We sell home cleaning products online, and customers keep asking for a robot that cleans windows they can't safely reach.
We want a corded window cleaning robot for framed, upright panes, sold under our own brand.

1. Volume is 30,000 a year. Aim for 45 US dollars ex works, without adapter and packing.
2. It must fit a carton space of 330 x 165 x 135 mm and weigh no more than 1.2 kg.
3. It cleans one square metre in five minutes or less.
4. Take the friction of damp cloth on glass as 0.4. Standing still, it must hold at least 1.5 times its own weight, on mains and after a power cut.
5. After a power cut it stays on the pane for 20 minutes.
6. It runs from our 24 V, 3.75 A adapter and draws 80 W at most. The plug is a 5.5 x 2.5 mm barrel with an M8 x 0.75 locking nut.
7. Our 4 mm safety cord must tie on at either end. The robot must take a jerk of 230 N there.
8. People pull it off the glass with one hand; the grip must take 70 N.
9. Rooms are at 0 to 40 °C. Damp air and glass cleaner must not reach the electronics.
10. Cloths come off for washing by hand, without tools. The drive should last 400 hours of wiping.
11. It must survive a 0.8 m drop in its carton. Our returns desk must be able to open it and change a drive or the battery with a screwdriver.
12. Status must be visible, and our infrared handset must work, from both sides of the glass.

# The design

**What keeps it on the glass**

I design for a mass of 1.0 kg, so the weight is 9.8 N. At a friction of 0.4 and a reserve of 1.5, the pads need 9.8 x 1.5 / 0.4 = 37 N of press after a power cut. On mains I want more, because press is also what cleans.

The first choice is how it moves. A body on two tracks with a fixed cloth is the obvious layout. With 60 N of press, tracks that grip at 0.4 and a nearly dry cloth that drags at 0.63, the tracks need 77 % of the press to climb. That leaves 14 N for wiping. Two turning cloth pads put all the press on cloth: one pad stands while its drive swings the body round it, the other wipes along an arc, then they swap.

The wiping pad has to spin. Dragged without turning, it would resist with 0.4 x 30 N x 0.148 m = 1.8 N m, while the standing pad grips with only 0.4 x 30 x 0.058 = 0.7 N m. Spun against the swing, its friction carries most of the body's 9.8 x 0.074 = 0.73 N m of weight.

Pads of 164 mm would just fit the carton. At the same vacuum their friction torque grows with the cube of size, by 39 % over pads of 147 mm, and the drives would have to grow with it. I take 147 mm, with axes 148 mm apart. The robot is then 295 x 147 mm.

**One fan, standing in the handle**

A fan for each pad would keep one pad holding if the other leaked, but it doubles the dearest motor and its driver. The cost aim decides for one fan in the middle and a shared duct. The price is that a leak at one pad weakens both, which framed panes make acceptable.

A closed 60 mm impeller at 23,500 rpm should give about 4.8 kPa. Less 0.5 in the impeller, 1.15 of lost swirl and 0.3 in the passages, 2.85 kPa remain. On two pads of 58 mm effective radius that is 2850 x 2 x π x 0.058² = 60 N. These losses are estimates to be tested.

The motor stands upright on the fan housing, from 48 to 82 mm above the glass. The shell's crown is at 72 mm, so the motor reaches into the neck of the handle, which the user needs anyway. The exhaust rises past the motor in a chimney sealed to the shell, and leaves through slots under the handle's head. Damp air thus cools the motor and is kept from the boards and the battery.

Housing and diffuser are clamped to the motor's face, which I estimate may near 100 °C in a hot room. They are glass-filled polypropylene; ABS would soften. Impeller and shroud are glass-filled nylon, welded together and balanced. A brass bush takes the press fit on the shaft.

**Turning a pad, and holding it with the power off**

A nearly dry cloth needs 30 x 0.058 x 0.63 = 1.1 N m, and its seal up to 0.1. A size 380 brushed motor gives 0.012 N m at 6700 rpm. Standing upright on the gear case it would end at 82 mm, outside the shell, so it lies flat and drives a worm.

The worm's lead angle is 4.8° and its efficiency about 0.44, so the pad can't drive it back. That saves a brake. A single-start worm on 54 teeth, then 12 teeth on 58, give 261 to 1. At the pad this makes 0.012 x 261 x 0.44 x 0.95 = 1.3 N m at about 25 rpm, barely above the 1.2 needed; the 0.44 is to be measured. There are no encoders: a gyro gives the body's angle, and motor current shows the frame.

The output mesh carries 1.3 / 0.0232 = 56 N over a 9 mm face, with an acetal pinion and a nylon gear. I estimate 26 to 28 MPa at the roots, near what these plastics bear when warm over some hundred hours. This is the weakest link; at the 1.8 N m peak it sees 36 to 39 MPa, so it needs a wider face before release.

The worm is turned brass. A 3 x 7 x 3 mm ball bearing on its tip takes the thrust both ways, since the motor's shaft floats. The stainless output shaft runs in two sealed 8 x 16 x 5 mm bearings, and suction pushes it against the upper one. Case and cover are glass-filled nylon. Their upright seats are cut after moulding, in one holding for each half. Both drives are the same build, one turned half round, so one set of tools serves both.

**Pads that come off by hand**

Each cloth is drawn over an ABS ring by an elastic hem. Six hooks snap the ring to the wheel and six dogs turn it. The wheel sits on a square, held by one M3 screw. It is open between its spokes, so air reaches the base's window at every angle. An EPDM lip closes the gap between wheel and base.

**Body, rope and leads**

At 30,000 a year the housings are injection moulded ABS with walls of 1.9 mm. Six screws from below hold the shell. The cord passes through an eye in shell and base at each end. Beside the shell's hole the boss has two walls of 1.5 x 6.1 mm, so 230 N gives 230 / 18.3 = 13 MPa.

A 70 N pull at one end of the handle's head, 51 mm from its middle, puts about 64 N on the worst of the four neck screws: 70 / 4 plus 70 x 51 / (4 x 19.2).

Switch and socket sit on a plate that stands on the left gear cover, so the shell lifts off with no lead on it. Leads from the switch end run in clips beside the chimney, outside the vacuum, and no lead crosses a turning joint. The main board carries lamps and a receiver under a smoked panel. A small board repeats them behind a lens at the waist, where the round pads leave the view to the glass free.

**Building and opening it**

Drives and fan are built and tested aside. The drives go down over foam gaskets onto the base, between cheeks that hold their angle, and three long screws fix each. Then come the fan on four rubber mounts, lamp board, battery, main board, switch plate, plugs and shell, and last seals, wheels and cloths. For service the rings and wheels come off first, because the wheels cover four of the six shell screws.

**Against the brief**

- Volume and cost: tooling suits 30,000 a year; not costed, so parts, tools and labour must be priced against the 45 US dollars. One fan, brushed motors without encoders, worms for brakes and two like drives serve the aim.
- Size: met, 295 x 147 x 120 mm in 330 x 165 x 135 mm. Mass: met on an estimate of 0.98 kg against 1.2 kg, to be weighed.
- Speed: to be tested. At 12° a second a flat width of 132 mm covers 4,090 mm² a second, or 4.1 minutes a square metre before overlap.
- Holding: to be tested. I expect 60 x 0.4 / 9.8 = 2.4 times the weight on mains. On the battery the fan turns at 19,500 rpm and gives 60 x (19.5 / 23.5)² = 41 N, or 1.7 times. Climbing at 0.4 has no reserve: the standing pad must hold 0.22 N m and grips with as much. It needs more press; 25,000 rpm would give 68 N, if the 80 W and the drives' 1.3 N m allow it.
- Power cut: to be tested. It takes 23.5 W x 20 / 60 = 7.8 Wh. A pack of 0.65 Ah gives 8.5 Wh when new, or 21.7 minutes, and falls short once it has lost a tenth. I therefore take 1.0 Ah, which gives 8.5 x 1.0 / 0.65 = 13.1 Wh. If age and a room at 0 °C each cost a fifth, 13.1 x 0.8 x 0.8 = 8.4 Wh remain, or 21.4 minutes. The 23.5 W and both fifths are estimates, to be measured.
- Supply: the plug fits. Fan 55 W, wiping motor 18.5 W and charging 4.7 W make 78 W. The standing motor and the electronics come on top, so the controller slows the wiping pad whenever the sum would pass 80 W; to be tested.
- Cord and grip: both to be tested. The cord fits its 4.6 mm eye. The 13 MPa leaves out the peak at the hole's edge, and the 64 N grows with a pull at the head's corner; work out both against ABS first.
- Environment: missed at the switch and the shell's seam; the rest is to be tested. The fan motor's own driver stands in the damp exhaust, so it is bought coated. Boards and battery lie outside that path, but five ways lead to them from outside, and only three are closed. Six sounder holes of 1.7 mm lie right above the main board; a polyester film of 0.1 mm, glued under them by its edge alone, keeps drops out and stays free to pass the sound; how loud is to be tested. Between switch plate and shell even a 0.2 mm gap would let cleaner in, so I leave 0.6 mm there and fill it with a 1 mm foam ring. Each cord eye would open into the body through a 2 mm gap between base and shell; 3 mm of foam, pressed to 2, fills it. The switch stays open: cleaner can run in round its rocker, so before release it needs a sealed type or a rubber cap. Damp air can still creep in at the shell's seam and through the switch, so the main board and the lamp board are coated too. That leaves the motor boards and the plugs' contacts bare, so the seam needs a gasket and those boards a coat. Heat at the fan motor is to be tested.
- Cloths: no tools needed; the pull that frees the six snaps is to be tested. Drive life: 400 hours aren't shown; to be tested, and the motor's brush life asked of its maker. Endless running on a dry cloth would wear out the gears.
- Carton drop: to be tested. A rib 0.3 mm under each motor catches it. Opening with a screwdriver, and changing a drive or the battery: met, by screws and plugs alone.
- Lamps and handset from both sides: provided; range to be tested.

Two more weak spots remain. The gap over the wheel's rim is 1.3 mm, and I estimate that load takes up to 0.9 of it; tolerances and creep must fit in the other 0.4, or the rim must drop. And there is no stop button: the handset halts the pads but leaves the fan on, since stopping it would drop the robot. The buyer must say if that will do.

design.py (build123d, millimetres) builds the pieces and their assembly, and ends with product, the parts list, where each made piece names the folder of its shop programs. Its other words: bodies: what moves as one, the first standing still; joins: how the copies of a body hold; joints: a tree, each at 0 in the pose drawn; couples: gears, screws, belts and cables; cables: drawn only; order: each copy with the way it comes from, and how far; show: about six seconds of the product at work; yearly: how many are made in a year; spec: the ratings, loads, sizes and flows of such a product; drives: what moves each axis. Part 1 of 3:

FILE: design.py
"""Twin-pad window cleaning robot: a fan sucks two cloth pads to the pane, and a worm drive turns each pad."""
import functools
from math import acos, atan, cos, degrees, hypot, pi, radians, sin, sqrt, tan

from build123d import *


# ---- Mouldings and screws in general
WALL, THIN, DRAFT = 1.9, 1.5, 0.7  # housing wall, inner wall, degrees
PILOT, CLEAR, HEAD_HOLE, BOSS = 2.3, 3.2, 6.2, 5.8  # for thread-forming screws 2.9
PILOT_S, CLEAR_S, HEAD_HOLE_S, BOSS_S = 1.7, 2.5, 4.6, 4.4  # for thread-forming screws 2.2 x 6.5
PLAY = 0.25  # a side, where one large moulding lies in another
FOAM, SQUEEZE = 2, 0.6  # foam sheet, and how far it is pressed

# ---- Pads
PAD_X, PAD_R = 74, 73.5
CLOTH_H, CLOTH_T, HEM_R = 15, 4.5, 57.6
ELASTIC_D, ELASTIC_R, ELASTIC_Z = 2, 57.9, 11.5
RING_IN, RING_OUT, RING_TOP, RING_EDGE_Z, COLLAR_TOP, RING_RIBS = 47, 69, 6.5, 6.2, 15.5, 12
GRIP_RIB, TOOTH_R, DOG_W, DOG_POINT, NOTCH_PLAY, FUNNEL_Z, FUNNEL_SLOPE = 0.8, 70.5, 1.6, 0.7, 0.2, 11.3, 35
HOOKS, HOOK_W, HOOK_T, HOOK_R, BARB, HOOK_TOP = 6, 7, 1.2, 55.1, 0.8, 17.8
WHEEL_R, WHEEL_TOP, WHEEL_RIM_Z, SKIRT_Z, SILL_Z, WINDOW_W = 57, 19.2, 18.7, 12.5, 15, 8  # suction and weight bend the rim toward the base, so it stands lower than the hub
TRACK_R, TRACK_Z, CUP_R = 52, 17.6, 50  # the seal's track, and the cup that the ring seats on
HUB_R, HUB_Z, SPOKE_T, SPOKE_W, SPOKE_Z, AIR_IN, AIR_OUT = 6.4, 8.5, 1.3, 7, 8.8, 14, 44.5
SEAL_R, SEAL_W, SEAL_H, SEAL_TIP_R, SEAL_TIP, SEAL_PRELOAD, WINDOW_R = 45.8, 2, 1.3, 51.2, 0.95, 0.4, 44

# ---- Base and shell; outlines are (distance from the line between the end centres, z, corner radius)
END_X, BASE_Z, SEAM_Z, SEAM_R = 75, 20, 31, 65.5
FLOOR_Z = BASE_Z + WALL
BAND = [(64.1, BASE_Z, 2.5), (SEAM_R - 0.02, SEAM_Z - 1.3), (SEAM_R, SEAM_Z)]
LIP_IN, LIP_OUT, LIP_Z = 62.9, 63.9, 32.8
SIDE = [(SEAM_R, SEAM_Z), (64.4, 39.5, 2), (61.9, 42, 2), (59.8, 52, 40), (53.8, 74)]
SHOULDER_X, SHOULDER_R, SHOULDER_Z, SHOULDER_SLOPE = 72.5, 57.3, 60.7, 39
CROWN_Z, CROWN_R, MOUND_R, MOUND_Z, CREASE = 71.8, 1030, 53, 72.4, 2
EYE_X, EYE_HOLE, SCALLOP_X, SCALLOP_W, SCALLOP_Z, NOTCH_W, NOTCH_Z = 134.5, 4.6, 135.5, 11, 39.2, 9, 28
EYE_FOAM, EYE_FOAM_R = LIP_Z + PLAY - SEAM_Z, 5  # fills the gap between base and shell
TOWERS = [(0, y, 48) for y in (-47, 47)] + [(x, y, 39) for x in (-114, 114) for y in (-39, 39)]  # x, y, height
PANEL_TIP, PANEL_WAIST, PANEL_X, PANEL_R, PANEL_T = 52, 59, 70, 37, 1.2
LAMP_X, LAMP_PITCH, LAMP_HOLE, TUNNEL_Z, RECEIVER_X, RECEIVER_HOLE = 93, 9, 4, 56, 76, 10  # behind the panel
SOUND_X, SOUND_PITCH, SOUND_HOLE = 114.7, 4.4, 1.7
FILM_W, FILM_L, FILM_T, FILM_SINK = 10.8, 15, 0.1, 1.7  # closes the sounder's holes from inside
LABEL_X, LABEL_L, LABEL_W, LABEL_R, LABEL_T, LABEL_SINK = -62, 50, 16, 2, 0.3, 0.45
WELL_X, WELL_L, WELL_W, WELL_SINK, SWITCH_AT, SOCKET_AT = -92, 38, 20, 1.8, 9, -8.5
WELL_LAP, WELL_GAP, LEG_D, LEG_SOCKET = 2, 0.6, 7.2, 1  # the well's floor is a plate on two legs, which the shell overlaps
SWITCH_HOLE, SWITCH_BEZEL, SWITCH_LIP, SWITCH_DEPTH, ROCKER_D, ROCKER_TIP, TAB_Y, TAB = 15, 18, 1.8, 12, 13.6, 10, 3.5, (4.8, 0.8, 7)
SOCKET_D, SOCKET_FLAT, SOCKET_UP, SOCKET_THREAD, SOCKET_DOWN, NUT_AF, NUT_H, TAG_Y = 8, 3.5, 3.6, 5.5, 9, 10, 2, 2.4
WIRE_D, WIRE_PITCH, CLIP_W, CLIP_T = 1.4, 1.5, 1.3, 1.2  # clips grip the wires' insulation
LENS_Y, LENS_L, LENS_W, LENS_RIM = 57.2, 28, 6, 1.2

# ---- Handle
NECK_Z, NECK_R, THROAT_R, NECK_SCREW_R, NECK_BOSS_Z = 70.5, 31.5, 27.5, 27.2, 80
HEAD_X, HEAD_R, ARCH_R, RIM_Z, RIM_TOP, RIM_SLOPE = 14, 45, 580, 107, 115.3, 39.5
CAP_R, CAP_Z, DOME_R = 37, 120, 270
LEDGE_R, LEDGE_Z, LEDGE_T, CAP_SEAT_Z, STIRRUP_T = 35.5, 114.3, 1.5, 106.9, 1.8  # the cap's seat and fixing
# Sections of the neck: half the straight length, end radius, z, share of the head's arch
FLARE = [(0, NECK_R - 0.2, 68, 0), (0.1, NECK_R, 76, 0.2), (0.6, 31.7, 83.5, 0.5), (1.4, 32.1, 89.5, 0.8), (2.9, 33, 94.5, 1), (5.4, 34.7, 98.6, 1),
         (8.6, 37.6, 101.5, 1), (12, 41.5, 103.2, 1), (15, 46, 104.3, 1), (17, 50.5, 106, 0.7), (18.5, 54.5, 109.5, 0)]
HEAD_SCREW_Y, HEAD_SEAT_Z, VENT_R, VENT_W, VENT_ARC = 39.6, 105.3, 44, 6.5, 54

# ---- Pad drive, about its output axis, with x toward the robot's end
WORM_M, WORM_D, WHEEL_TEETH, WORM_L, WORM_FROM = 0.6, 7.2, 54, 16, 9
WORM_PLAY, WORM_THINNED = 0.06, 0.06  # off the wheel's teeth and off the thread: with the wheel's float, the centres may close by 0.22; tolerances and heat take 0.16
SPUR_M, PINION_TEETH, GEAR_TEETH, SHIFT, SPUR_PLAY, ROOT_R, TOOTH_DRAFT = 0.8, 12, 58, 0.3, 0.1, 0.4, 0.5
LEAD, LEAD_ANGLE = pi * WORM_M, degrees(atan(WORM_M / WORM_D))
CENTRES, IDLER_ANGLE = SPUR_M * (PINION_TEETH + GEAR_TEETH) / 2, -57
IDLER = (CENTRES * cos(radians(IDLER_ANGLE)), CENTRES * sin(radians(IDLER_ANGLE)))
WORM_Y, WORM_Z, MOTOR_X = IDLER[1] - (WORM_D + WORM_M * WHEEL_TEETH) / 2, 38.5, -3.5
PINION_Z, WORM_WHEEL_Z, WORM_WHEEL_W, GEAR_Z, GEAR_W, GEAR_SEAT_Z, GEAR_HUB_TOP = 26.5, 36.5, 5, 26.7, 9, 27.7, 36
PIN_D, PIN_L, PIN_Z = 4, 22, 23.5
SHAFT_D, SHAFT_Z, SHAFT_FLATS, FLATS_TOP, COLLAR_D, COLLAR_FLATS, SHAFT_CHAMFER = 8.005, 10.5, 6, 19.6, 10, 8.4, 0.4  # ground to k5 for the bearings
TAP_D, TAP_PITCH, TAP_DEPTH, TAP_DRILLED = 3, 0.5, 7.5, 9.5  # M3, for the wheel's screw
BEARING_BORE, BEARING_D, BEARING_W, LOWER_Z, UPPER_Z, END_PLAY = 8, 16, 5, 21, 36.5, 0.3  # ball bearing 688
BEARING_SEAT, PIN_SEAT = BEARING_D + 0.02, PIN_D + 0.02  # both slip in and lie between shoulders; suction bears on the cover's
DOWEL_L, DOWEL_Z, DOWEL_AT = 8, 38.1, (-10, 27.3)
TIP_BORE, TIP_D, TIP_W, TIP_X = 3, 7, 3, 28.5  # ball bearing 683, on the worm's tip
TIP_SEAT, TIP_RELIEF, TIP_END, FORK_T, FORK_PLAY = TIP_D + 0.02, 5.6, 33.5, 1.3, 0.1
CASE_Z, CASE_TOP, CASE_R, IDLER_R, WELL_R, SHELF_Z, SPIGOT_D, SPIGOT_Z = 23.3, 43.1, 24.8, 17.5, 7.5, 32.6, 20, 19.8
TROUGH_W, TROUGH_END, STRIP_W, STRIP_H, STRIP_T = 9.4, 25.4, 15, 24, 2.2
CASE_SCREWS, CASE_FOOT_Z, CASE_SCREW_L, CHEEK_H = [(17.5, 25), (-26.4, -15.3), (34.6, -16.2)], 28.5, 22, 3
PLATE_POSTS, PLATE_POST_Z = [(17, -14), (17, 14)], 48.5
LID_TOP, LID_RIB, GASKET_IN, GASKET_OUT = CASE_TOP + THIN, 2.4, 10.5, 16
MOTOR_D, SLEEVE_D, MOTOR_L, MOTOR_BOSS, MOTOR_SHAFT, MOTOR_SHAFT_L, MOTOR_SCREW, TERMINAL_Y = 27.6, 29.7, 37.4, 10, 2.3, 21, 8.5, 9
WORM_TIP, WORM_ROOT, WORM_BORE, WORM_LEAD_IN = WORM_D / 2 + WORM_M, WORM_D / 2 - 1.25 * WORM_M, MOTOR_SHAFT - 0.03, 0.3
WORM_BORE_L, WORM_DRILL, WORM_DRILLED, WORM_NECK, WORM_SHOULDER, JOURNAL_D = 12.5, 2.1, 14, 4.2, TIP_X - MOTOR_X - WORM_FROM, TIP_BORE - 0.02  # the journal leaves room for its bond
MOTOR_BOARD, MOTOR_BOARD_GAP, TERMINAL_SLOT = (24, 18, 1.2), 2.6, (0.9, 3.2)

# ---- Duct and fan
DUCT_X, DUCT_R, DUCT_TOP, GASKET_W = 25, 18.2, 28, 4
DECK_Z = DUCT_TOP + FOAM - SQUEEZE
DECK_TOP, INLET_R, REGISTER_H = DECK_Z + THIN, 13.15, 1.8
MOUNTS = [(x, y) for x in (-38, 38) for y in (-21, 21)]
FAN_EARS = [(x, y) for x in (-13, 13) for y in (-40.5, 40.5)]
FAN_R, FAN_TOP, FAN_PLATE, OUTLET_R, OUTLET_W = 38.5, 48.2, 1.8, 25, 9
CHIMNEY_R, CHIMNEY_TOP, CHIMNEY_GASKET, LEAD_WAY, LEAD_NOTCH = 32.5, NECK_Z - WALL - 0.6 * FOAM, (30, 33.2), 18, 2
IMPELLER_R, EYE_R, SHROUD_Z, BLADE_Z, DISC_Z, BLADES, BLADE_T, GROOVE, TRIM_W, TRIM_H = 30, 11.5, 31.7, 33.2, 38.7, 9, 1.1, 0.4, 2, 0.6
# Middle lines of blades and vanes: radius and angle at the start, the middle and the end
BLADE_LINE, VANE_LINE, RETURN_LINE = [(13.1, 0), (20.5, -35), (29.2, -56)], [(31.3, 0), (33.6, 35), (36.1, 70)], [(35.6, 68), (27, 87), (15, 97)]
VANES, VANE_T, VANE_Z, VANE_STEP, DIVIDER_Z, DIVIDER_T, HAT_R, HAT_T, HAT_SINK = 7, 1, DECK_TOP + 0.2, 21, 41.5, 1.3, 15.5, 1.2, 0.6
FAN_MOTOR_D, FAN_MOTOR_L, FAN_BOSS, FAN_SHAFT, FAN_SHAFT_Z, FAN_SCREW_R = 35, 34, 12, 4, 33.5, 11
BUSH_D, BUSH_BORE, BUSH_L, BUSH_CHAMFER, IMPELLER_HUB_R = 6.5, FAN_SHAFT - 0.02, DISC_Z + THIN + TRIM_H - FAN_SHAFT_Z, 0.3, 5
GROMMET_D, GROMMET_HOLE, GROMMET_BORE, GROMMET_F, SHOULDER_L, DUCT_SCREW_L = 8, 5, 3, 1.5, 4.3, 9.8

# ---- Battery and boards
BATTERY, BATTERY_AT, BATTERY_PAD, CRADLE_Z = (64, 22, 32), (-62, -43), (44, 18, 2), 36
BATTERY_Z = FLOOR_Z + FOAM
BATTERY_TOP = BATTERY_Z + BATTERY[2]
BOARD_Z, BOARD_T, BOARD_OUTLINE = 49.5, 1.6, [(35, -28), (119, -28), (124, -16), (124, 20), (100, 46), (35, 46)]
BOARD_POSTS, LID_POST = [(53, 28), (99, 32), (114, -9)], (-10, -14)
BOARD_HOLES = [*BOARD_POSTS, (PAD_X + LID_POST[0], LID_POST[1])]
LAMP_BOARD, LAMP_BOARD_Z, LAMP_SCREW_X, LAMP_SOCKET_Y = (46, 9.2, 1.2), 28, 19.5, 0.5
SENSOR_W, SENSOR_H, SENSOR_PORT, PORT_D, SENSOR_AT, SENSOR_GASKET = 7, 3.5, 5.5, 3.1, (64, 37), (1.6, 4.6)
STANDPIPE_D, STANDPIPE_BORE, STANDPIPE_TOP = 8, 4.2, BOARD_Z - SENSOR_H - FOAM + SQUEEZE
# JST wire-to-board series: pitch, length beyond the pins, width, offset of the body from the pin row, socket height, mated height
SERIES = {"XH": (2.5, 4.9, 5.75, -0.5, 7, 9.8), "PH": (2, 3.9, 4.5, -0.55, 6, 8)}
# Sockets on the main board: series, ways, middle of the pin row, turn
ROW_Y = -21.5
SOCKETS = {"switch": ("XH", 2, (40.5, ROW_Y), 0), "supply": ("XH", 4, (52.5, ROW_Y), 0), "battery": ("XH", 3, (66, ROW_Y), 0), "fan": ("XH", 5, (40, 16), 90),
           "lamp": ("PH", 6, (52, 41.5), 0), "left motor": ("PH", 2, (78, 41.5), 0), "right motor": ("PH", 2, (101, -23.5), 0)}
MOTOR_SOCKET_Y, MOTOR_SOCKET = 2, (7.9, 5.5)  # surface-mounted, so that no lead goes through to the motor's can

UP, DOWN = (Align.CENTER, Align.CENTER, Align.MIN), (Align.CENTER, Align.CENTER, Align.MAX)


# ---- Shapes that many pieces use
def polar(r, angle):
    return r * cos(radians(angle)), r * sin(radians(angle))


def around(shape, count, start=0):
    return [shape.rotate(Axis.Z, start + 360 * k / count) for k in range(count)]


def peg(x, y, root, tip, d, draft=DRAFT):
    """A drafted boss or core pin along z, d across at its tip."""
    way = 1 if tip > root else -1
    return Solid.make_cone(d / 2 + abs(tip - root) * tan(radians(draft)), d / 2, abs(tip - root), Plane((x, y, root), z_dir=(0, 0, way)))


def bore(x, y, low, high, d):
    """A short seat without draft."""
    return Solid.make_cylinder(d / 2, high - low, Plane((x, y, low)))


def rib(x, y, root, tip, long, thick, turn=0, draft=DRAFT):
    """A drafted bar along z, long x thick at its tip."""
    more = 2 * abs(tip - root) * tan(radians(draft))
    ends = [Wire.make_rect(long + m, thick + m, Plane.XY.offset(z)) for z, m in ((root, more), (tip, 0))]
    return Solid.make_loft(ends, ruled=True).rotate(Axis.Z, turn).translate((x, y, 0))


def prism(half, start, end):
    """A bar along x, with the section that half (y, z) and its mirror image give."""
    return Solid.extrude(Face(Wire.make_polygon([(start, y, z) for y, z in half + [(-y, z) for y, z in reversed(half)]])), (end - start, 0, 0))


def section(points):
    """A face in the XZ plane through (x, z) or (x, z, corner radius)."""
    face = Face(Wire.make_polygon([(p[0], 0, p[1]) for p in points]))
    for x, z, radius in (p for p in points if len(p) > 2):
        face = face.fillet_2d(radius, [face.vertices().sort_by_distance((x, 0, z))[0]])
    return face


def turned(points):
    return Solid.revolve(section(points), 360, Axis.Z)


def stadium(half, outline):
    """A body with straight sides and half-round ends about x = +-half; outline runs upward."""
    face = section([(0, outline[0][1]), *outline, (0, outline[-1][1])]).rotate(Axis.Z, -90)
    end = Solid.revolve(face, 180, Axis.Z).translate((half, 0, 0))
    side = Solid.extrude(face.translate((-half, 0, 0)), (2 * half, 0, 0))
    return end.fuse(side, side.rotate(Axis.Z, 180), end.rotate(Axis.Z, 180)).clean().solid()


def inward(outline, by):
    """The outline moved square to itself toward the axis; its ends keep their height."""
    lines = []
    for a, b in zip(outline, outline[1:]):
        slope = (b[0] - a[0]) / (b[1] - a[1])
        lines.append((a[0] - slope * a[1] - by * hypot(1, slope), slope))
    heights = [outline[0][1], *((q[0] - p[0]) / (p[1] - q[1]) for p, q in zip(lines, lines[1:])), outline[-1][1]]
    return [(r + slope * z, z, *p[2:]) for (r, slope), z, p in zip([lines[0], *lines], heights, outline)]


def lean(height, draft=DRAFT):
    return height * tan(radians(draft))


def ball(top, radius):
    return Solid.make_sphere(radius, Plane((0, 0, top - radius), x_dir=(0, 0, -1), z_dir=(0, 1, 0)))


def flatted(root, tip, d, flats, draft=0.5):
    """A drafted core pin with four flats, for a shaft of that section."""
    return (peg(0, 0, root, tip, d, draft) & rib(0, 0, root, tip, flats, flats, draft=draft)).solid()


def gear_outline(module, teeth, shift, play, z, turn=0):
    """Involute teeth of 20 degrees, one centred on +x before the turn; play comes off each tooth's thickness."""
    pitch, angle = module * teeth / 2, radians(20)
    base, root, tip = pitch * cos(angle), pitch - module * (1.25 - shift), pitch + module * (1 + shift)
    involute = lambda r: tan(a := acos(min(base / r, 1))) - a
    half = lambda r: degrees((module * (pi / 2 + 2 * shift * tan(angle)) - play) / (2 * pitch) + involute(pitch) - involute(r))
    edges, step, middle = [], 360 / teeth, (root + tip) / 2
    for k in range(teeth):
        at = lambda r, side, k=k: (*polar(r, turn + k * step + side * half(r)), z)
        edges += [Edge.make_three_point_arc(at(root, -1), at(middle, -1), at(tip, -1)), Edge.make_line(at(tip, -1), at(tip, 1)),
                  Edge.make_three_point_arc(at(tip, 1), at(middle, 1), at(root, 1)), Edge.make_line(at(root, 1), at(root, -1, k + 1))]
    return Wire(edges)


def spur_teeth(teeth, shift, z, wide, draft, turn=0):
    """Moulded spur teeth with rounded roots, which grow upward by their draft. Pinion and gear are drafted opposite ways, and so bear along the whole face."""
    outline = Face(gear_outline(SPUR_M, teeth, shift, SPUR_PLAY, z, turn))
    lower = outline.fillet_2d(ROOT_R, [v for v in outline.vertices() if hypot(v.X, v.Y) < SPUR_M * teeth / 2]).outer_wire()
    upper = lower.offset_2d(lean(wide, draft), kind=Kind.INTERSECTION).translate((0, 0, wide))
    return Solid.make_loft([lower, upper], ruled=True)


# ---- Shell
def crown(r):
    return CROWN_Z - CROWN_R + sqrt(CROWN_R**2 - r**2)


def on_crown(x, sink):
    """The plane that lies sink under the crown at x, square to it."""
    return Plane((x, 0, crown(x)), x_dir=(CROWN_R, 0, -x), z_dir=(x, 0, CROWN_R)).offset(-sink)


@functools.cache
def skin(inset=0.0):
    """The shell's outer body, or the room that a wall of inset leaves in it."""
    low, run = SEAM_Z - bool(inset), 1 / tan(radians(SHOULDER_SLOPE))
    with BuildPart() as body:
        with BuildSketch(Plane.XZ):
            with BuildLine():
                top = [(r, crown(r) - inset) for r in (MOUND_R, 100, 150)]
                ThreePointArc(*top)
                Polyline(top[-1], (150, 0), (0, 0), (0, MOUND_Z - inset), (NECK_R - 1, MOUND_Z - inset), top[0])
            make_face()
        revolve()
        add(stadium(END_X, [(SEAM_R - inset, low), *inward(SIDE, inset)[1:]]), mode=Mode.INTERSECT)
        add(stadium(SHOULDER_X, inward([(SHOULDER_R + (SHOULDER_Z - z) * run, z) for z in (25, 75)], inset)), mode=Mode.INTERSECT)
        if not inset:
            shoulder = [f for f in body.faces() if abs(f.normal_at().Z - cos(radians(SHOULDER_SLOPE))) < 0.01]
            fillet([e for f in shoulder for e in f.edges() if abs(e.tangent_at(0.5).Z) < 0.3], CREASE)
    return body.part


def panel_outline(grow, z):
    with BuildSketch(Plane.XY.offset(z)) as outline:
        with BuildLine():
            ThreePointArc((PANEL_TIP, -PANEL_R), (PANEL_WAIST, 0), (PANEL_TIP, PANEL_R))
            Line((PANEL_TIP, PANEL_R), (PANEL_X, PANEL_R))
            ThreePointArc((PANEL_X, PANEL_R), (PANEL_X + PANEL_R, 0), (PANEL_X, -PANEL_R))
            Line((PANEL_X, -PANEL_R), (PANEL_TIP, -PANEL_R))
        make_face()
        fillet(outline.vertices().group_by(Axis.X)[0], 1)
        if grow:
            offset(amount=grow)
    return outline.sketch


def throat(z):
    """The exhaust's way from the chimney into the neck, between the lugs of the neck's screws."""
    with BuildSketch(Plane.XY.offset(z)) as opening:
        Circle(THROAT_R)
        with PolarLocations(NECK_SCREW_R, 4, 45):
            Circle(BOSS / 2 + 0.6, mode=Mode.SUBTRACT)
    return opening.sketch


def well_floor(grow, low, high):
    """The outline of the switch plate, grown, between two heights above the well's floor."""
    with BuildPart() as floor:
        with BuildSketch(on_crown(WELL_X, WELL_SINK - low)):
            SlotOverall(WELL_L + 2 * (WELL_LAP + grow), WELL_W + 2 * (WELL_LAP + grow))
        extrude(amount=high - low)
    return floor.part


def scallop(grow):
    """The upright groove over the rope eye at the +x end."""
    r, z = SCALLOP_W / 2 + grow, SCALLOP_Z - grow
    return stadium(10, [(r, z, 1), (r + lean(36, 1.5), z + 36)]).translate((SCALLOP_X + 10, 0, 0))


@functools.cache
def make_shell():
    clip, under = skin(WALL / 2), NECK_Z - WALL
    well = on_crown(WELL_X, WELL_SINK)
    with BuildPart() as inside:
        for x, y, top in TOWERS:
            add(peg(x, y, CROWN_Z, top, BOSS))
            if x:
                way = degrees(atan(y / (x - END_X * x / abs(x))))
                add(rib(x * 1.028, y * 1.082, CROWN_Z, top + 1.5, 7, 2.6, way))  # ties the boss to the wall
        add(around(scallop(WALL + 1.1), 2))  # thicker than the wall: it takes the rope's jerk
        add(around(peg(EYE_X, 0, SCALLOP_Z, SEAM_Z, EYE_HOLE + 2 * THIN), 2))
        add(around(rib(EYE_X + 4, 0, SCALLOP_Z, SEAM_Z, 5, 4), 2))
        add(peg(0, 0, CROWN_Z + 1, under, 2 * (NECK_R + WALL)))  # the neck's seat
        add([peg(LAMP_X, k * LAMP_PITCH, CROWN_Z, TUNNEL_Z, LAMP_HOLE + 2.4) for k in (-1, 0, 1)])  # light tunnels
        add([rib(BATTERY_AT[0] + dx, BATTERY_AT[1], CROWN_Z, BATTERY_TOP + FOAM - SQUEEZE, 1.1, 14) for dx in (-13, 13)])  # hold the battery down
        add(Solid.extrude(panel_outline(1.5, 60).face(), (0, 0, 15)) - ball(CROWN_Z - PANEL_T - THIN, CROWN_R))
        add(clip, mode=Mode.INTERSECT)
    with BuildPart() as shell:
        add(skin())
        add(skin(WALL), mode=Mode.SUBTRACT)
        add(inside.part & Solid.make_box(400, 200, 100, Plane((-200, -100, SEAM_Z))))
        add(stadium(END_X, [(LIP_OUT + PLAY + 0.05, SEAM_Z - 1), (LIP_OUT + PLAY, LIP_Z + PLAY)]), mode=Mode.SUBTRACT)  # rebate for the base's lip
        add(around(scallop(0), 2), mode=Mode.SUBTRACT)
        add(around(peg(EYE_X, 0, SEAM_Z - 1, SCALLOP_Z + 1, EYE_HOLE), 2), mode=Mode.SUBTRACT)
        add([peg(x, y, top - 1, 58 if x else 66, PILOT - 0.2, 0.5) for x, y, top in TOWERS], mode=Mode.SUBTRACT)
        add(peg(0, 0, CROWN_Z + 2, NECK_Z, 2 * NECK_R + PLAY), mode=Mode.SUBTRACT)
        extrude(throat(under - 1), amount=4, mode=Mode.SUBTRACT)
        with BuildSketch(Plane.XY.offset(under - 1)), PolarLocations(NECK_SCREW_R, 4, 45):
            Circle(CLEAR / 2)
        extrude(amount=4, mode=Mode.SUBTRACT)
        add(Solid.extrude(panel_outline(PLAY, 60).face(), (0, 0, 15)) - ball(CROWN_Z - PANEL_T, CROWN_R), mode=Mode.SUBTRACT)
        add([peg(LAMP_X, k * LAMP_PITCH, TUNNEL_Z - 1, CROWN_Z, LAMP_HOLE - 0.4) for k in (-1, 0, 1)], mode=Mode.SUBTRACT)
        with BuildSketch(Plane.XY.offset(61)):
            with Locations((RECEIVER_X, 0)):
                Circle(RECEIVER_HOLE / 2)
            with Locations((SOUND_X, 0)), GridLocations(SOUND_PITCH, SOUND_PITCH, 2, 3):
                Circle(SOUND_HOLE / 2)
        extrude(amount=12, mode=Mode.SUBTRACT)
        with BuildSketch(on_crown(SOUND_X, FILM_SINK)):  # a flat seat for the film under the sounder's holes
            RectangleRounded(FILM_W + 0.6, FILM_L + 0.6, 1.3)
        extrude(amount=-2, mode=Mode.SUBTRACT)
        with BuildSketch(on_crown(LABEL_X, LABEL_SINK)):
            RectangleRounded(LABEL_W + 0.6, LABEL_L + 0.6, LABEL_R + 0.3)
        extrude(amount=2, mode=Mode.SUBTRACT)
        with BuildSketch(well):
            SlotOverall(WELL_L, WELL_W)
        extrude(amount=2, taper=-10, mode=Mode.SUBTRACT)
        add(well_floor(2 * PLAY, -WALL, WELL_GAP), mode=Mode.SUBTRACT)
    return shell.part


PLATE_LEGS = [(-PAD_X - x, y) for x, y in PLATE_POSTS]


@functools.cache
def make_switch_plate():
    """It stands on the gear cover and carries switch and socket, so that the shell comes off with no lead on it."""
    well, foot = on_crown(WELL_X, WELL_SINK), PLATE_POST_Z - LEG_SOCKET
    with BuildPart() as plate:
        add([peg(x, y, CROWN_Z, foot, LEG_D) for x, y in PLATE_LEGS])
        add([rib(WELL_X, side * (WELL_W / 2 + 0.7), CROWN_Z, well.origin.Z - 7, WELL_L - WELL_W + 5, 1.1) for side in (-1, 1)])
        split(bisect_by=well.offset(-1.1), keep=Keep.BOTTOM)
        add(well_floor(0, -WALL, 0))
        for x, y in PLATE_LEGS:
            add([peg(x, y, CROWN_Z, PLATE_POST_Z + WALL, HEAD_HOLE_S), bore(x, y, foot, PLATE_POST_Z + WALL, CLEAR_S), peg(x, y, foot - 0.1, PLATE_POST_Z, BOSS_S + 0.2, 12)], mode=Mode.SUBTRACT)
        with BuildSketch(well):
            with Locations((SWITCH_AT, 0)):
                Circle(SWITCH_HOLE / 2 + 0.05)
            with Locations((SOCKET_AT, 0)):
                Circle(SOCKET_D / 2 + 0.1)
            with Locations((SOCKET_AT - SOCKET_FLAT - 1.1, 0)):  # its flat holds the socket while the plug's nut is turned
                Rectangle(2, SOCKET_D, mode=Mode.SUBTRACT)
        extrude(amount=-4, mode=Mode.SUBTRACT)
    return plate.part


def make_plate_gasket():
    """Seals the switch plate to the shell; it is narrower than their lap, to leave the plate's screws free. Cut from 1 mm foam, and drawn pressed."""
    with BuildPart() as gasket:
        with BuildSketch():
            SlotOverall(WELL_L + 2 * WELL_LAP - 1, WELL_W + 2 * WELL_LAP - 1)
            SlotOverall(WELL_L, WELL_W, mode=Mode.SUBTRACT)
        extrude(amount=WELL_GAP)
    return gasket.part


def make_panel():
    with BuildPart() as panel:
        extrude(panel_outline(0, 60), amount=15)
        add(ball(CROWN_Z, CROWN_R), mode=Mode.INTERSECT)
        add(ball(CROWN_Z - PANEL_T, CROWN_R), mode=Mode.SUBTRACT)
    return panel.part


def make_sound_film():
    with BuildPart() as film:
        with BuildSketch():
            RectangleRounded(FILM_W, FILM_L, 1)
        extrude(amount=-FILM_T)
    return film.part


def make_label():
    with BuildPart() as label:
        with BuildSketch():
            RectangleRounded(LABEL_W, LABEL_L, LABEL_R)
        extrude(amount=LABEL_T)
    return label.part


# ---- Handle
def arch(z):
    """All that lies under the head's arch, which is z high at the middle."""
    return Solid.make_cylinder(ARCH_R, 200, Plane((0, -100, z - ARCH_R), x_dir=(0, 0, -1), z_dir=(0, 1, 0)))


def oval(half, r, z, sag):
    points = []
    for k in range(32):
        c, s = polar(1, k * 360 / 32)
        far = r / abs(s) if r * abs(c) < half * abs(s) else half * abs(c) + sqrt(r**2 - (half * s) ** 2)
        points.append((far * c, far * s, z - sag * (far * c) ** 2 / (2 * ARCH_R)))
    return Wire([Edge.make_spline(points, periodic=True, parameters=list(range(33)))])


@functools.cache
def flare(inset=0.0):
    """The neck's trumpet, or the room that a wall of inset leaves in it."""
    rows = []
    for k, (half, r, z, sag) in enumerate(FLARE):
        a, b = FLARE[max(k - 1, 0)], FLARE[min(k + 1, len(FLARE) - 1)]
        tilt = atan((b[1] + b[0] / 2 - a[1] - a[0] / 2) / (b[2] - a[2]))
        rows.append(oval(half, r - inset * cos(tilt), z + inset * sin(tilt), sag))
    return Solid.make_loft(rows)


def stirrup(top):
    """The block over the +x exhaust slot from which the seat of a cap screw is cut."""
    return rib(VENT_R, 0, 95, top, VENT_W + 2 * THIN, 7 + 2 * lean(CAP_SEAT_Z + STIRRUP_T - top, 3), draft=3)


@functools.cache
def make_neck():
    lip_in = HEAD_R - 2.9
    with BuildPart() as neck:
        add(stadium(HEAD_X, [(HEAD_R - 0.2 - lean(RIM_Z - NECK_Z, 12), NECK_Z), (HEAD_R - 0.22, RIM_Z - 0.8), (HEAD_R - 0.2, RIM_Z)]))
        add(flare(), mode=Mode.INTERSECT)
        add(arch(RIM_Z), mode=Mode.INTERSECT)
        add(flare(WALL) & stadium(HEAD_X, [(lip_in - 1, NECK_Z + WALL), (lip_in, RIM_Z + 1)]), mode=Mode.SUBTRACT)
        add(around(peg(NECK_SCREW_R, 0, NECK_Z + 1, NECK_BOSS_Z, BOSS), 4, 45))
        add(around(rib(NECK_SCREW_R + 2, 0, NECK_Z + 1, NECK_BOSS_Z - 0.5, 2.4, 3.6), 4, 45))
        add(around(peg(NECK_SCREW_R, 0, NECK_Z - 1, NECK_BOSS_Z + 1, PILOT - 0.1, 0.5), 4, 45), mode=Mode.SUBTRACT)
        extrude(throat(NECK_Z - 1), amount=WALL + 2, mode=Mode.SUBTRACT)
        outside = Solid.make_box(160, 160, 28, Plane((-80, -80, 80))) - flare(WALL / 2)
        add([seat - outside for seat in around(peg(0, HEAD_SCREW_Y, 97, HEAD_SEAT_Z + THIN, HEAD_HOLE_S + 2.4), 2)])
        add(around(peg(0, HEAD_SCREW_Y, 95, HEAD_SEAT_Z, HEAD_HOLE_S), 2), mode=Mode.SUBTRACT)
        add(around(peg(0, HEAD_SCREW_Y, HEAD_SEAT_Z - 1, RIM_Z + 1, CLEAR_S), 2), mode=Mode.SUBTRACT)
        with BuildSketch(Plane.XY.offset(90)):  # exhaust slots under both ends
            for start in (0, 180):
                with BuildLine(mode=Mode.PRIVATE) as path:
                    CenterArc((0, 0), VENT_R, start - VENT_ARC / 2, VENT_ARC)
                SlotArc(path.wire(), VENT_W)
        extrude(amount=RIM_Z - 90, mode=Mode.SUBTRACT)
        seat = stirrup(CAP_SEAT_Z + STIRRUP_T) - rib(VENT_R - 0.1, 0, 94, CAP_SEAT_Z, VENT_W - 0.7, 12) - bore(VENT_R, 0, CAP_SEAT_Z - 1, CAP_Z, CLEAR_S)
        add(around((seat - outside).solid(), 2))  # the cap's screws go in through the slots
    return neck.part


@functools.cache
def rim_body(inset=0.0):
    """The rim's bevelled body, not yet cut to the arch, or the room that a wall of inset leaves in it."""
    bevel = [(HEAD_R + lean(RIM_Z + 0.9 - z, RIM_SLOPE), z) for z in (98, 120)]
    return (stadium(HEAD_X, [(HEAD_R + 0.1 - inset, 98), (HEAD_R - 0.2 - inset, 120)]) & stadium(HEAD_X - 2.3, inward(bevel, inset))).solid()


@functools.cache
def make_rim():
    seat = HEAD_SEAT_Z + THIN
    with BuildPart() as rim:
        add(rim_body())
        add(arch(RIM_TOP), mode=Mode.INTERSECT)
        add(arch(RIM_Z), mode=Mode.SUBTRACT)
        add(rim_body(THIN) & arch(LEDGE_Z - LEDGE_T), mode=Mode.SUBTRACT)
        add([boss & rim_body(THIN / 2) for boss in around(peg(0, HEAD_SCREW_Y, LEDGE_Z - 0.5, seat, BOSS_S), 2)])
        tongues = around(rib(HEAD_X + HEAD_R - 3.85, 0, RIM_Z + 3, RIM_Z - 3.4, 1.2, 6), 2)  # centre it in the neck's lip
        add([tongue & rim_body(THIN / 2) for tongue in tongues])
        add(stadium(HEAD_X, [(CAP_R + PLAY - 0.05, RIM_Z), (CAP_R + PLAY + 0.1, CAP_Z)]) - arch(LEDGE_Z), mode=Mode.SUBTRACT)  # the cap holds it down by this ledge
        add(stadium(HEAD_X, [(LEDGE_R, RIM_Z + 1), (LEDGE_R, CAP_Z)]), mode=Mode.SUBTRACT)
        add(around(peg(0, HEAD_SCREW_Y, seat - 1, seat + 5.6, PILOT_S, 0.5), 2), mode=Mode.SUBTRACT)
    return rim.part


def cap_room(inset):
    return (stadium(HEAD_X, [(CAP_R + 0.1 - inset, 105), (CAP_R - 0.2 - inset, 122)]) & ball(CAP_Z - inset, DOME_R - inset)).solid()


@functools.cache
def make_cap():
    tip = CAP_SEAT_Z + STIRRUP_T
    with BuildPart() as cap:
        add(cap_room(0))
        fillet([e for e in cap.edges() if e.bounding_box().min.Z > LEDGE_Z], 1.8)
        add(arch(LEDGE_Z), mode=Mode.SUBTRACT)
        add(cap_room(THIN + 0.2), mode=Mode.SUBTRACT)
        add(around(peg(VENT_R, 0, tip + 6.8, tip, BOSS_S), 2))
        add(around(peg(VENT_R, 0, tip - 1, tip + 5.8, PILOT_S, 0.5), 2), mode=Mode.SUBTRACT)
    return cap.part


# ---- Base
def drive_places():
    """The drive at the switch end, turned half round, and the one at the indicator end."""
    return [Location((-PAD_X, 0, 0), (0, 0, 180)), Location((PAD_X, 0, 0))]


CASE_FEET = [(side * (PAD_X + x), side * y) for side in (-1, 1) for x, y in CASE_SCREWS]


def base_pockets(grow):
    """What is cored from below: screw wells, board posts and rope notches, each with a wall of grow round it."""
    low = BASE_Z + 0.5 if grow >= 1 else BASE_Z - 1
    pockets = [peg(x, y, low, top - WALL + grow * WALL / THIN, HEAD_HOLE + 2 * grow) for x, y, top in TOWERS]
    pockets += [peg(x, y, low, BOARD_Z - 8 + grow, 2.6 + 2 * grow) for x, y in BOARD_POSTS]
    r = NOTCH_W / 2 + grow
    notch = stadium(8, [(r + lean(10, 2), low), (r, NOTCH_Z + grow * (SEAM_Z - NOTCH_Z) / THIN)]).translate((EYE_X + 8, 0, 0))
    return pockets, around(notch, 2)


@functools.cache
def base_room(into=0.0):
    return stadium(END_X, [(LIP_IN - 0.75 + into, FLOOR_Z - into, 1), (LIP_IN - 0.05 + into, SEAM_Z - 1), (LIP_IN + into, LIP_Z + 2)])


def drive_boss(x, y):
    """A boss under a foot of the gear case. Its two cheeks lead the foot in, and hold the drive at its angle until it is screwed."""
    root, top, r = FLOOR_Z - 0.5, CASE_FOOT_Z + CHEEK_H, BOSS / 2 + 0.15
    with BuildPart() as boss:
        add(rib(0, 0, root, top, 1.2, BOSS + 4.6))
        add(prism([(r, CASE_FOOT_Z), (r + 0.05, top - 1.2), (r + 0.9, top + 0.1)], -BOSS, BOSS), mode=Mode.SUBTRACT)
        add(peg(0, 0, root, CASE_FOOT_Z, BOSS))
    return boss.part.rotate(Axis.Z, degrees(atan(y / x))).translate((PAD_X + x, y, 0))


@functools.cache
def make_base():
    (bx, by), (long, wide, _), root = BATTERY_AT, BATTERY, FLOOR_Z - 0.5
    posts, notches = base_pockets(THIN)
    with BuildPart() as base:
        add(stadium(END_X, BAND))
        add(stadium(END_X, [(LIP_OUT + 0.03, SEAM_Z - 1), (LIP_OUT, LIP_Z - 0.3), (LIP_OUT - 0.25, LIP_Z)]))
        add(base_room(), mode=Mode.SUBTRACT)
        add(posts)
        add([notch & base_room(0.6) for notch in notches])
        add([peg(x, y, BOARD_Z - 7, BOARD_Z, BOSS_S) for x, y in BOARD_POSTS])
        add([boss for x, y in CASE_SCREWS for boss in around(drive_boss(x, y), 2)])
        add(peg(*SENSOR_AT, root, STANDPIPE_TOP, STANDPIPE_D))  # brings the pad's vacuum up to the pressure sensor
        duct = stadium(DUCT_X, [(DUCT_R + 0.85, root), (DUCT_R + 0.75, DUCT_TOP)]) - stadium(DUCT_X, [(DUCT_R - 0.85, root), (DUCT_R - 0.75, DUCT_TOP)])
        add(duct)
        add([peg(x, y, root, DECK_Z - GROMMET_F, BOSS) for x, y in MOUNTS])
        add([peg(x, LENS_Y, root, LAMP_BOARD_Z, BOSS_S) for x in (-LAMP_SCREW_X, LAMP_SCREW_X)])
        for s in (-1, 1):  # battery cradle: plates with a web behind
            add([rib(bx + dx, by + s * (wide / 2 + out), root, CRADLE_Z, *size) for dx in (-14, 14) for out, size in ((1.2, (14, 1.1)), (2.7, (1.1, 3.6)))])
            add([rib(bx + s * (long / 2 + out), by + dy, root, CRADLE_Z, *size) for dy, out, size in ((-2, 1.2, (1.1, 12)), (-5, 2.7, (3.6, 1.1)), (1, 2.7, (3.6, 1.1)))])
        add(around(rib(PAD_X + MOTOR_X - 24, WORM_Y, root, WORM_Z - SLEEVE_D / 2 - 0.3, 1.2, 12), 2))  # catches each motor in a fall
        for x in (-PAD_X, PAD_X):  # a bead centres each lip seal
            low = BASE_Z - SEAL_H
            add(turned([(SEAL_R - 1.4, BASE_Z + 0.5), (SEAL_R - 1.3, low), (SEAL_R - 0.4, low), (SEAL_R - 0.08, low + 0.4), (SEAL_R - 0.04, BASE_Z + 0.5)]).translate((x, 0, 0)))
        for pockets in base_pockets(0):
            add(pockets, mode=Mode.SUBTRACT)
        add([peg(x, y, top - WALL - 1, top + 1, CLEAR) for x, y, top in TOWERS], mode=Mode.SUBTRACT)
        add([peg(x, y, CASE_FOOT_Z + 0.1, FLOOR_Z - 0.3, PILOT, 0.5) for x, y in CASE_FEET], mode=Mode.SUBTRACT)
        add([peg(*SENSOR_AT, BASE_Z - 1, STANDPIPE_TOP + 0.1, STANDPIPE_BORE), peg(*SENSOR_AT, STANDPIPE_TOP + 0.1, STANDPIPE_TOP - 0.5, STANDPIPE_BORE - 0.2, 40)], mode=Mode.SUBTRACT)
        add(around(peg(EYE_X, 0, SEAM_Z + 0.5, NOTCH_Z - 1, EYE_HOLE), 2), mode=Mode.SUBTRACT)
        add([peg(x, y, DUCT_TOP + 1, FLOOR_Z - 0.3, PILOT_S, 0.5) for x, y in MOUNTS], mode=Mode.SUBTRACT)
        add([peg(x, y, BOARD_Z + 1, BOARD_Z - 6, PILOT_S, 0.5) for x, y in BOARD_POSTS], mode=Mode.SUBTRACT)
        add([peg(x, LENS_Y, LAMP_BOARD_Z + 1, FLOOR_Z, PILOT_S, 0.5) for x in (-LAMP_SCREW_X, LAMP_SCREW_X)], mode=Mode.SUBTRACT)
        for x in (-PAD_X, PAD_X):  # seats of the gear cases' spigots
            r = SPIGOT_D / 2 + 0.1
            add(turned([(0, BASE_Z - 1), (r, BASE_Z - 1), (r, FLOOR_Z - 0.4), (r + 0.8, FLOOR_Z + 0.4), (0, FLOOR_Z + 0.4)]).translate((x, 0, 0)), mode=Mode.SUBTRACT)
        with BuildSketch(Plane.XY.offset(BASE_Z - 1)):
            with Locations((-PAD_X, 0), (PAD_X, 0)):  # air windows: inside both the seal and the duct
                Circle(WINDOW_R)
            SlotCenterToCenter(2 * DUCT_X, 2 * DUCT_R - 3, mode=Mode.INTERSECT)
            fillet([v for v in vertices() if abs(v.Y) > 5], 2)
            with Locations((0, LENS_Y)):
                RectangleRounded(LENS_L + 0.4, LENS_W + 0.4, 2.2)
        extrude(amount=WALL + 1.5, mode=Mode.SUBTRACT)
    return base.part


def make_eye_gasket():
    """Lies on the base round the rope's way, inside the lip; the boss of the shell's eye presses it. Cut from 3 mm foam, and drawn pressed."""
    with BuildPart() as gasket:
        with BuildSketch():
            Circle(EYE_FOAM_R)
            with Locations((END_X - EYE_X, 0)):
                Circle(LIP_IN - 0.2, mode=Mode.INTERSECT)
            Circle(EYE_HOLE / 2 + 0.2, mode=Mode.SUBTRACT)
        extrude(amount=EYE_FOAM)
    return gasket.part


def make_lens():
    with BuildPart() as lens:
        with BuildSketch():
            RectangleRounded(LENS_L + 2 * LENS_RIM, LENS_W + 2 * LENS_RIM, 2)
        extrude(amount=LENS_RIM)
        with BuildSketch():
            RectangleRounded(LENS_L, LENS_W, 2)
        extrude(amount=-WALL, taper=2)
        with BuildSketch(Plane.XY.offset(LENS_RIM)):
            RectangleRounded(LENS_L - 2 * LENS_RIM, LENS_W - 2 * LENS_RIM, 1)
        extrude(amount=-WALL, taper=2, mode=Mode.SUBTRACT)
    return lens.part


# ---- Wheel, ring and cloth, at their height above the glass
def wheel_window():
    """The steel that opens one snap window down to its sill."""
    return rib(WHEEL_R - 1, 0, WHEEL_TOP + 1, SILL_Z, 6, WINDOW_W, draft=3)


@functools.cache
def make_wheel():
    under = TRACK_Z - THIN
    with BuildPart() as wheel:
        add(turned([(0, TRACK_Z), (TRACK_R, TRACK_Z), (TRACK_R + 0.3, WHEEL_RIM_Z), (WHEEL_R - 0.1, WHEEL_RIM_Z, 0.6), (WHEEL_R, SKIRT_Z), (WHEEL_R - 1.3, SKIRT_Z),
                    (WHEEL_R - 1.55, SKIRT_Z + 0.5), (WHEEL_R - 1.62, WHEEL_RIM_Z - THIN), (TRACK_R + THIN + 0.1, WHEEL_RIM_Z - THIN), (TRACK_R + THIN, under), (CUP_R + 0.13, under),
                    (CUP_R, RING_TOP + 0.4), (CUP_R - 0.3, RING_TOP), (CUP_R - 1.4, RING_TOP), (CUP_R - 1.55, under), (0, under)]))
        add(peg(0, 0, under + 0.5, HUB_Z, 2 * HUB_R))
        add(peg(0, 0, under + 0.5, WHEEL_TOP, 2 * HUB_R))
        add(around(rib((HUB_R + CUP_R) / 2 - 1, 0, under + 0.5, SPOKE_Z, CUP_R - HUB_R, SPOKE_T), HOOKS, 30))
        dog = prism([(0.25, HUB_Z), (DOG_W / 2, HUB_Z + DOG_POINT), (DOG_W / 2 + 0.1, under + 1)], CUP_R - 1, CUP_R + 4)
        add(around(dog & rib(CUP_R + 1, 0, under + 1, HUB_Z, 3.6, 2 * DOG_W), HOOKS, 30))  # pointed dogs turn the ring
        with BuildSketch(Plane.XY.offset(under - 1)):  # open between the spokes, so that the base's window is free at every angle
            Circle(AIR_OUT)
            Circle(AIR_IN, mode=Mode.SUBTRACT)
            with PolarLocations(0, HOOKS // 2, 30, 180):
                Rectangle(2 * CUP_R, SPOKE_W, mode=Mode.SUBTRACT)
            fillet(vertices(), 2.5)
        extrude(amount=4, mode=Mode.SUBTRACT)
        add(around(wheel_window(), HOOKS), mode=Mode.SUBTRACT)
        add(flatted(WHEEL_TOP + 1, SHAFT_Z, SHAFT_D + 0.02, SHAFT_FLATS + 0.02), mode=Mode.SUBTRACT)  # the square takes the torque off the screw
        add(peg(0, 0, WHEEL_TOP + 0.1, WHEEL_TOP - 0.5, SHAFT_D, 45), mode=Mode.SUBTRACT)
        add(peg(0, 0, HUB_Z - 1, SHAFT_Z + 1, CLEAR), mode=Mode.SUBTRACT)
    return wheel.part


@functools.cache
def make_ring():
    """Its flange presses the cloth to the pane and is the seal there, so it has no hole. The barbs' ramps let go under a hand's pull."""
    collar, hem = CUP_R + 0.25, CLOTH_H - CLOTH_T
    with BuildPart() as hook:
        with BuildSketch(Plane.XZ):
            Polygon((HOOK_R - HOOK_T - 0.5, RING_TOP - 1), (HOOK_R, RING_TOP - 1), (HOOK_R, SILL_Z - 0.2), (HOOK_R + BARB, SILL_Z + BARB - 0.2),
                    (HOOK_R + BARB - 0.05, SILL_Z + BARB + 0.1), (HOOK_R - 0.2, HOOK_TOP), (HOOK_R - HOOK_T, HOOK_TOP), align=None)
        extrude(amount=HOOK_W, both=True)
        add(rib(HOOK_R, 0, RING_TOP - 1, HOOK_TOP, 9, HOOK_W - 0.3), mode=Mode.INTERSECT)
    with BuildPart() as ring:
        add(turned([(RING_IN, CLOTH_T), (RING_OUT, CLOTH_T, 1.2), (RING_OUT, RING_EDGE_Z), (collar + THIN, RING_TOP), (collar + THIN - 0.12, COLLAR_TOP), (collar + 0.45, COLLAR_TOP),
                    (collar + 0.12, COLLAR_TOP - 0.6), (collar, RING_TOP), (RING_IN, RING_TOP)]))
        add(around(rib((collar + RING_OUT) / 2 - 0.8, 0, RING_TOP - 0.5, hem, RING_OUT - collar - 3.6, 1.1), RING_RIBS, 15))  # spread the cloth's hem
        add(around(rib((RING_IN + RING_OUT) / 2, 0, CLOTH_T + 0.5, CLOTH_T - GRIP_RIB, RING_OUT - RING_IN - 3, 1, draft=3), RING_RIBS, 15))  # suction presses these into the cloth
        with BuildSketch(Plane.XY.offset(RING_EDGE_Z)), PolarLocations(RING_OUT - 1, RING_RIBS, 15):  # teeth hook in its knitted backing
            Trapezoid(2.4, TOOTH_R - RING_OUT + 1, 68, rotation=-90, align=(Align.CENTER, Align.MIN))
        extrude(amount=-1.2)
        add(around(hook.part, HOOKS))
        half, above = DOG_W / 2 + NOTCH_PLAY, COLLAR_TOP + 0.5
        notch = [(half, HUB_Z - 0.5), (half + 0.05, FUNNEL_Z), (half + (above - FUNNEL_Z) / tan(radians(FUNNEL_SLOPE)), above)]
        add(around(prism(notch, RING_IN, collar + THIN + 0.5), HOOKS, 30), mode=Mode.SUBTRACT)  # funnels turn the ring into line, from 8 degrees aside, before its hooks catch
    return ring.part


def make_cloth():
    bend, middle = PAD_R - CLOTH_H / 2, CLOTH_H / 2
    with BuildPart() as cloth:
        with BuildSketch(Plane.XZ):
            with BuildLine():
                Polyline((bend, CLOTH_T), (0, CLOTH_T), (0, 0), (bend, 0))
                ThreePointArc((bend, 0), (PAD_R, middle), (bend, CLOTH_H))
                FilletPolyline((HEM_R, CLOTH_H), (HEM_R, CLOTH_H - CLOTH_T), (bend, CLOTH_H - CLOTH_T), radius=CLOTH_T - 0.5)  # the hem
                Line((bend, CLOTH_H), (HEM_R, CLOTH_H))
                ThreePointArc((bend, CLOTH_H - CLOTH_T), (PAD_R - CLOTH_T, middle), (bend, CLOTH_T))
            make_face()
        revolve()
    return cloth.part


def make_elastic():
    """Sewn round the hem, a fifth shorter than it sits: it draws the cloth tight over the ring's teeth."""
    with BuildPart() as elastic:
        Torus(ELASTIC_R, ELASTIC_D / 2)
    return elastic.part


def washer(inner, outer, thick):
    with BuildPart() as ring:
        with BuildSketch():
            Circle(outer)
            Circle(inner, mode=Mode.SUBTRACT)
        extrude(amount=thick)
    return ring.part


def make_lip_seal():
    """50 Shore A, its back on z = 0. The lip points outward, so that the air outside presses it on the wheel; it is drawn free, into its track."""
    heel, tip = SEAL_R + SEAL_W, TRACK_Z - SEAL_PRELOAD - BASE_Z
    with BuildPart() as seal:
        with BuildSketch(Plane.XZ):
            Polygon((SEAL_R, 0), (SEAL_R, -SEAL_H), (heel - 0.7, -SEAL_H), (SEAL_TIP_R - 0.1, tip), (SEAL_TIP_R, tip + SEAL_TIP), (heel, -0.6), (heel, 0), align=None)
        revolve()
    return seal.part


def make_case_gasket():
    return washer(GASKET_IN, GASKET_OUT, FOAM)


# ---- Pad drive, at its height above the glass
def case_body(grow):
    """The room for the gears and the worm, with a wall of grow round it."""
    top, floor, shelf = CASE_TOP + (0 if grow >= 1 else 1), CASE_Z + THIN - grow, SHELF_Z + THIN - 0.1 - grow * (THIN - 0.1) / THIN
    start, end = MOTOR_X + STRIP_T - grow * 0.7, TROUGH_END + grow
    size = lambda r, z: 2 * (r + grow - lean(CASE_TOP - z))
    with BuildPart() as body:
        add([peg(0, 0, top, floor, size(CASE_R, floor)), peg(*IDLER, top, floor, size(WELL_R, floor)), peg(*IDLER, top, shelf, size(IDLER_R, shelf))])
        add(rib((start + end) / 2, WORM_Y, top, shelf, end - start, TROUGH_W + 2 * grow))
        add(rib(end - 4, WORM_Y + TROUGH_W / 2, top, shelf, 8, 4))
    return body.part


def motor_holes():
    """The motor's pilot of 10 and its two M2.5 screws, 17 apart."""
    holes = [(0, MOTOR_BOSS + 0.1, STRIP_T + 0.2), (-MOTOR_SCREW, 2.8, STRIP_T + 0.2), (MOTOR_SCREW, 2.8, STRIP_T + 0.2)]
    return [Solid.make_cylinder(d / 2, deep + 1, Plane((MOTOR_X - 1, WORM_Y, WORM_Z + dz), z_dir=(1, 0, 0))) for dz, d, deep in holes]


def tip_seat():
    """The seat of the worm's bearing and the way in to it, on one core with the motor's pilot."""
    mouth, shoulder, r = TIP_X + 2 * FORK_PLAY, TIP_X + TIP_W, TIP_SEAT / 2
    steps = [(0, MOTOR_X), (r + 0.4, MOTOR_X), (r + 0.3, mouth), (r, mouth + 0.3), (r, shoulder), (TIP_RELIEF / 2, shoulder), (TIP_RELIEF / 2, shoulder + 0.6), (0, shoulder + 0.6)]
    return Plane((0, WORM_Y, WORM_Z), x_dir=(0, 0, -1), z_dir=(1, 0, 0)).location * turned(steps)


def pin_seat(x, y, floor, mouth, stock):
    """A seat for the gear pin or the dowel, with its lead-in; it is milled to size in one holding with the bearing's seat."""
    way, r = (1 if mouth > floor else -1), PIN_SEAT / 2
    return turned([(0, floor), (r - stock, floor), (r - stock, mouth - way * (0.3 + stock)), (r + 0.4, mouth + way * 0.1), (0, mouth + way * 0.1)]).translate((x, y, 0))


def bearing_seat(shoulder, mouth, stock):
    """A seat for the outer ring of a 688, with its lead-in; stock is left on its wall for boring."""
    way, r = (1 if mouth > shoulder else -1), BEARING_SEAT / 2
    return turned([(0, shoulder), (r - stock, shoulder), (r - stock, mouth - way * (0.4 + stock)), (r + 0.5, mouth + way * 0.1), (0, mouth + way * 0.1)])

@functools.cache
def gear_case(stock):
    with BuildPart() as case:
        add(case_body(THIN))
        for tip in (WORM_Z - STRIP_H / 2, WORM_Z + STRIP_H / 2):  # the strip that the motor is screwed to
            add(rib(MOTOR_X, WORM_Y, CASE_TOP, tip, 2 * (STRIP_T - lean(abs(CASE_TOP - tip))), STRIP_W - 2 * lean(abs(CASE_TOP - tip)))
                & Solid.make_box(10, 100, 100, Plane((MOTOR_X, -100, 0))))
        for x, y in CASE_SCREWS:
            cx, cy = IDLER if hypot(x - IDLER[0], y - IDLER[1]) < CASE_R else (0, 0)
            way = degrees(atan((y - cy) / (x - cx)))
            step = 3.3 / hypot(x - cx, y - cy)
            add([peg(x, y, CASE_TOP, CASE_FOOT_Z, BOSS), rib(x + (cx - x) * step, y + (cy - y) * step, CASE_TOP, SHELF_Z + 0.4 if cx else CASE_FOOT_Z + 1, 4, 2.2, way)])
        x, y = DOWEL_AT
        add([peg(x, y, CASE_TOP, DOWEL_Z - THIN, PIN_D + 3), rib(0.92 * x, 0.92 * y, CASE_TOP, DOWEL_Z - THIN + 0.3, 3, PIN_D + 2, degrees(atan(y / x)))])
        add([rib(TIP_X - 1.5, WORM_Y, CASE_TOP, SHELF_Z, 6, TROUGH_W + 2 * THIN), rib(TIP_END - 2.5, WORM_Y, CASE_TOP, SHELF_Z + 1, 5, TIP_D + 2 * THIN)])
        add(case_body(0), mode=Mode.SUBTRACT)
        add([tip_seat(), rib(TIP_X - FORK_T / 2, WORM_Y, CASE_TOP + 1, SHELF_Z + THIN - 0.1, FORK_T + 3 * FORK_PLAY, TROUGH_W)], mode=Mode.SUBTRACT)  # the slot backs the cover's fork
        add([peg(0, 0, CASE_Z + 0.5, SPIGOT_Z, SPIGOT_D - 0.08), peg(0, 0, CASE_Z + 0.5, LOWER_Z + BEARING_W, BEARING_D + 3.4)])
        add([peg(*IDLER, CASE_Z + 0.5, PIN_Z - 1.2, PIN_D + 3), peg(*IDLER, CASE_Z + 0.5, PINION_Z - 0.3, PIN_D + 3)])
        add(bearing_seat(LOWER_Z - END_PLAY, LOWER_Z + BEARING_W, stock), mode=Mode.SUBTRACT)
        add(peg(0, 0, LOWER_Z + 1, SPIGOT_Z - 1, BEARING_D - 3), mode=Mode.SUBTRACT)
        add([pin_seat(*IDLER, PIN_Z, PINION_Z - 0.3, stock), pin_seat(*DOWEL_AT, DOWEL_Z, CASE_TOP, stock)], mode=Mode.SUBTRACT)
        middle = (CASE_FOOT_Z + CASE_TOP) / 2
        add([peg(x, y, end, middle, CLEAR - 0.1, 0.5) for x, y in CASE_SCREWS for end in (CASE_FOOT_Z - 1, CASE_TOP + 1)], mode=Mode.SUBTRACT)
        add(motor_holes(), mode=Mode.SUBTRACT)
    return case.part


def make_gear_case():
    return gear_case(0)


def worm_fork():
    """Reaches down over the worm's neck and holds its bearing's outer ring against the pull of the mesh."""
    x, half, tip, r = TIP_X - FORK_PLAY - FORK_T / 2, FORK_T / 2, WORM_Z - 3, TIP_RELIEF / 2
    with BuildPart() as fork:
        with BuildSketch(Plane.XZ):
            Polygon((-half - 0.05, CASE_TOP + 0.5), (0.03 - half, tip + 0.8), (0.3 - half, tip), (half - 0.3, tip), (half - 0.03, tip + 0.8), (half + 0.05, CASE_TOP + 0.5), align=None)
        extrude(amount=TROUGH_W, both=True)
        add(rib(0, 0, CASE_TOP + 0.5, tip, 2 * FORK_T, TROUGH_W - 0.5), mode=Mode.INTERSECT)
        with BuildSketch(Plane.YZ):
            with BuildLine():
                ThreePointArc((-r, WORM_Z + 0.2), (0, WORM_Z + r), (r, WORM_Z + 0.2))
                Polyline((r, WORM_Z + 0.2), (r + 0.2, tip - 1), (-r - 0.2, tip - 1), (-r, WORM_Z + 0.2))
            make_face()
        extrude(amount=FORK_T, both=True, mode=Mode.SUBTRACT)
    return fork.part.translate((x, WORM_Y, 0))
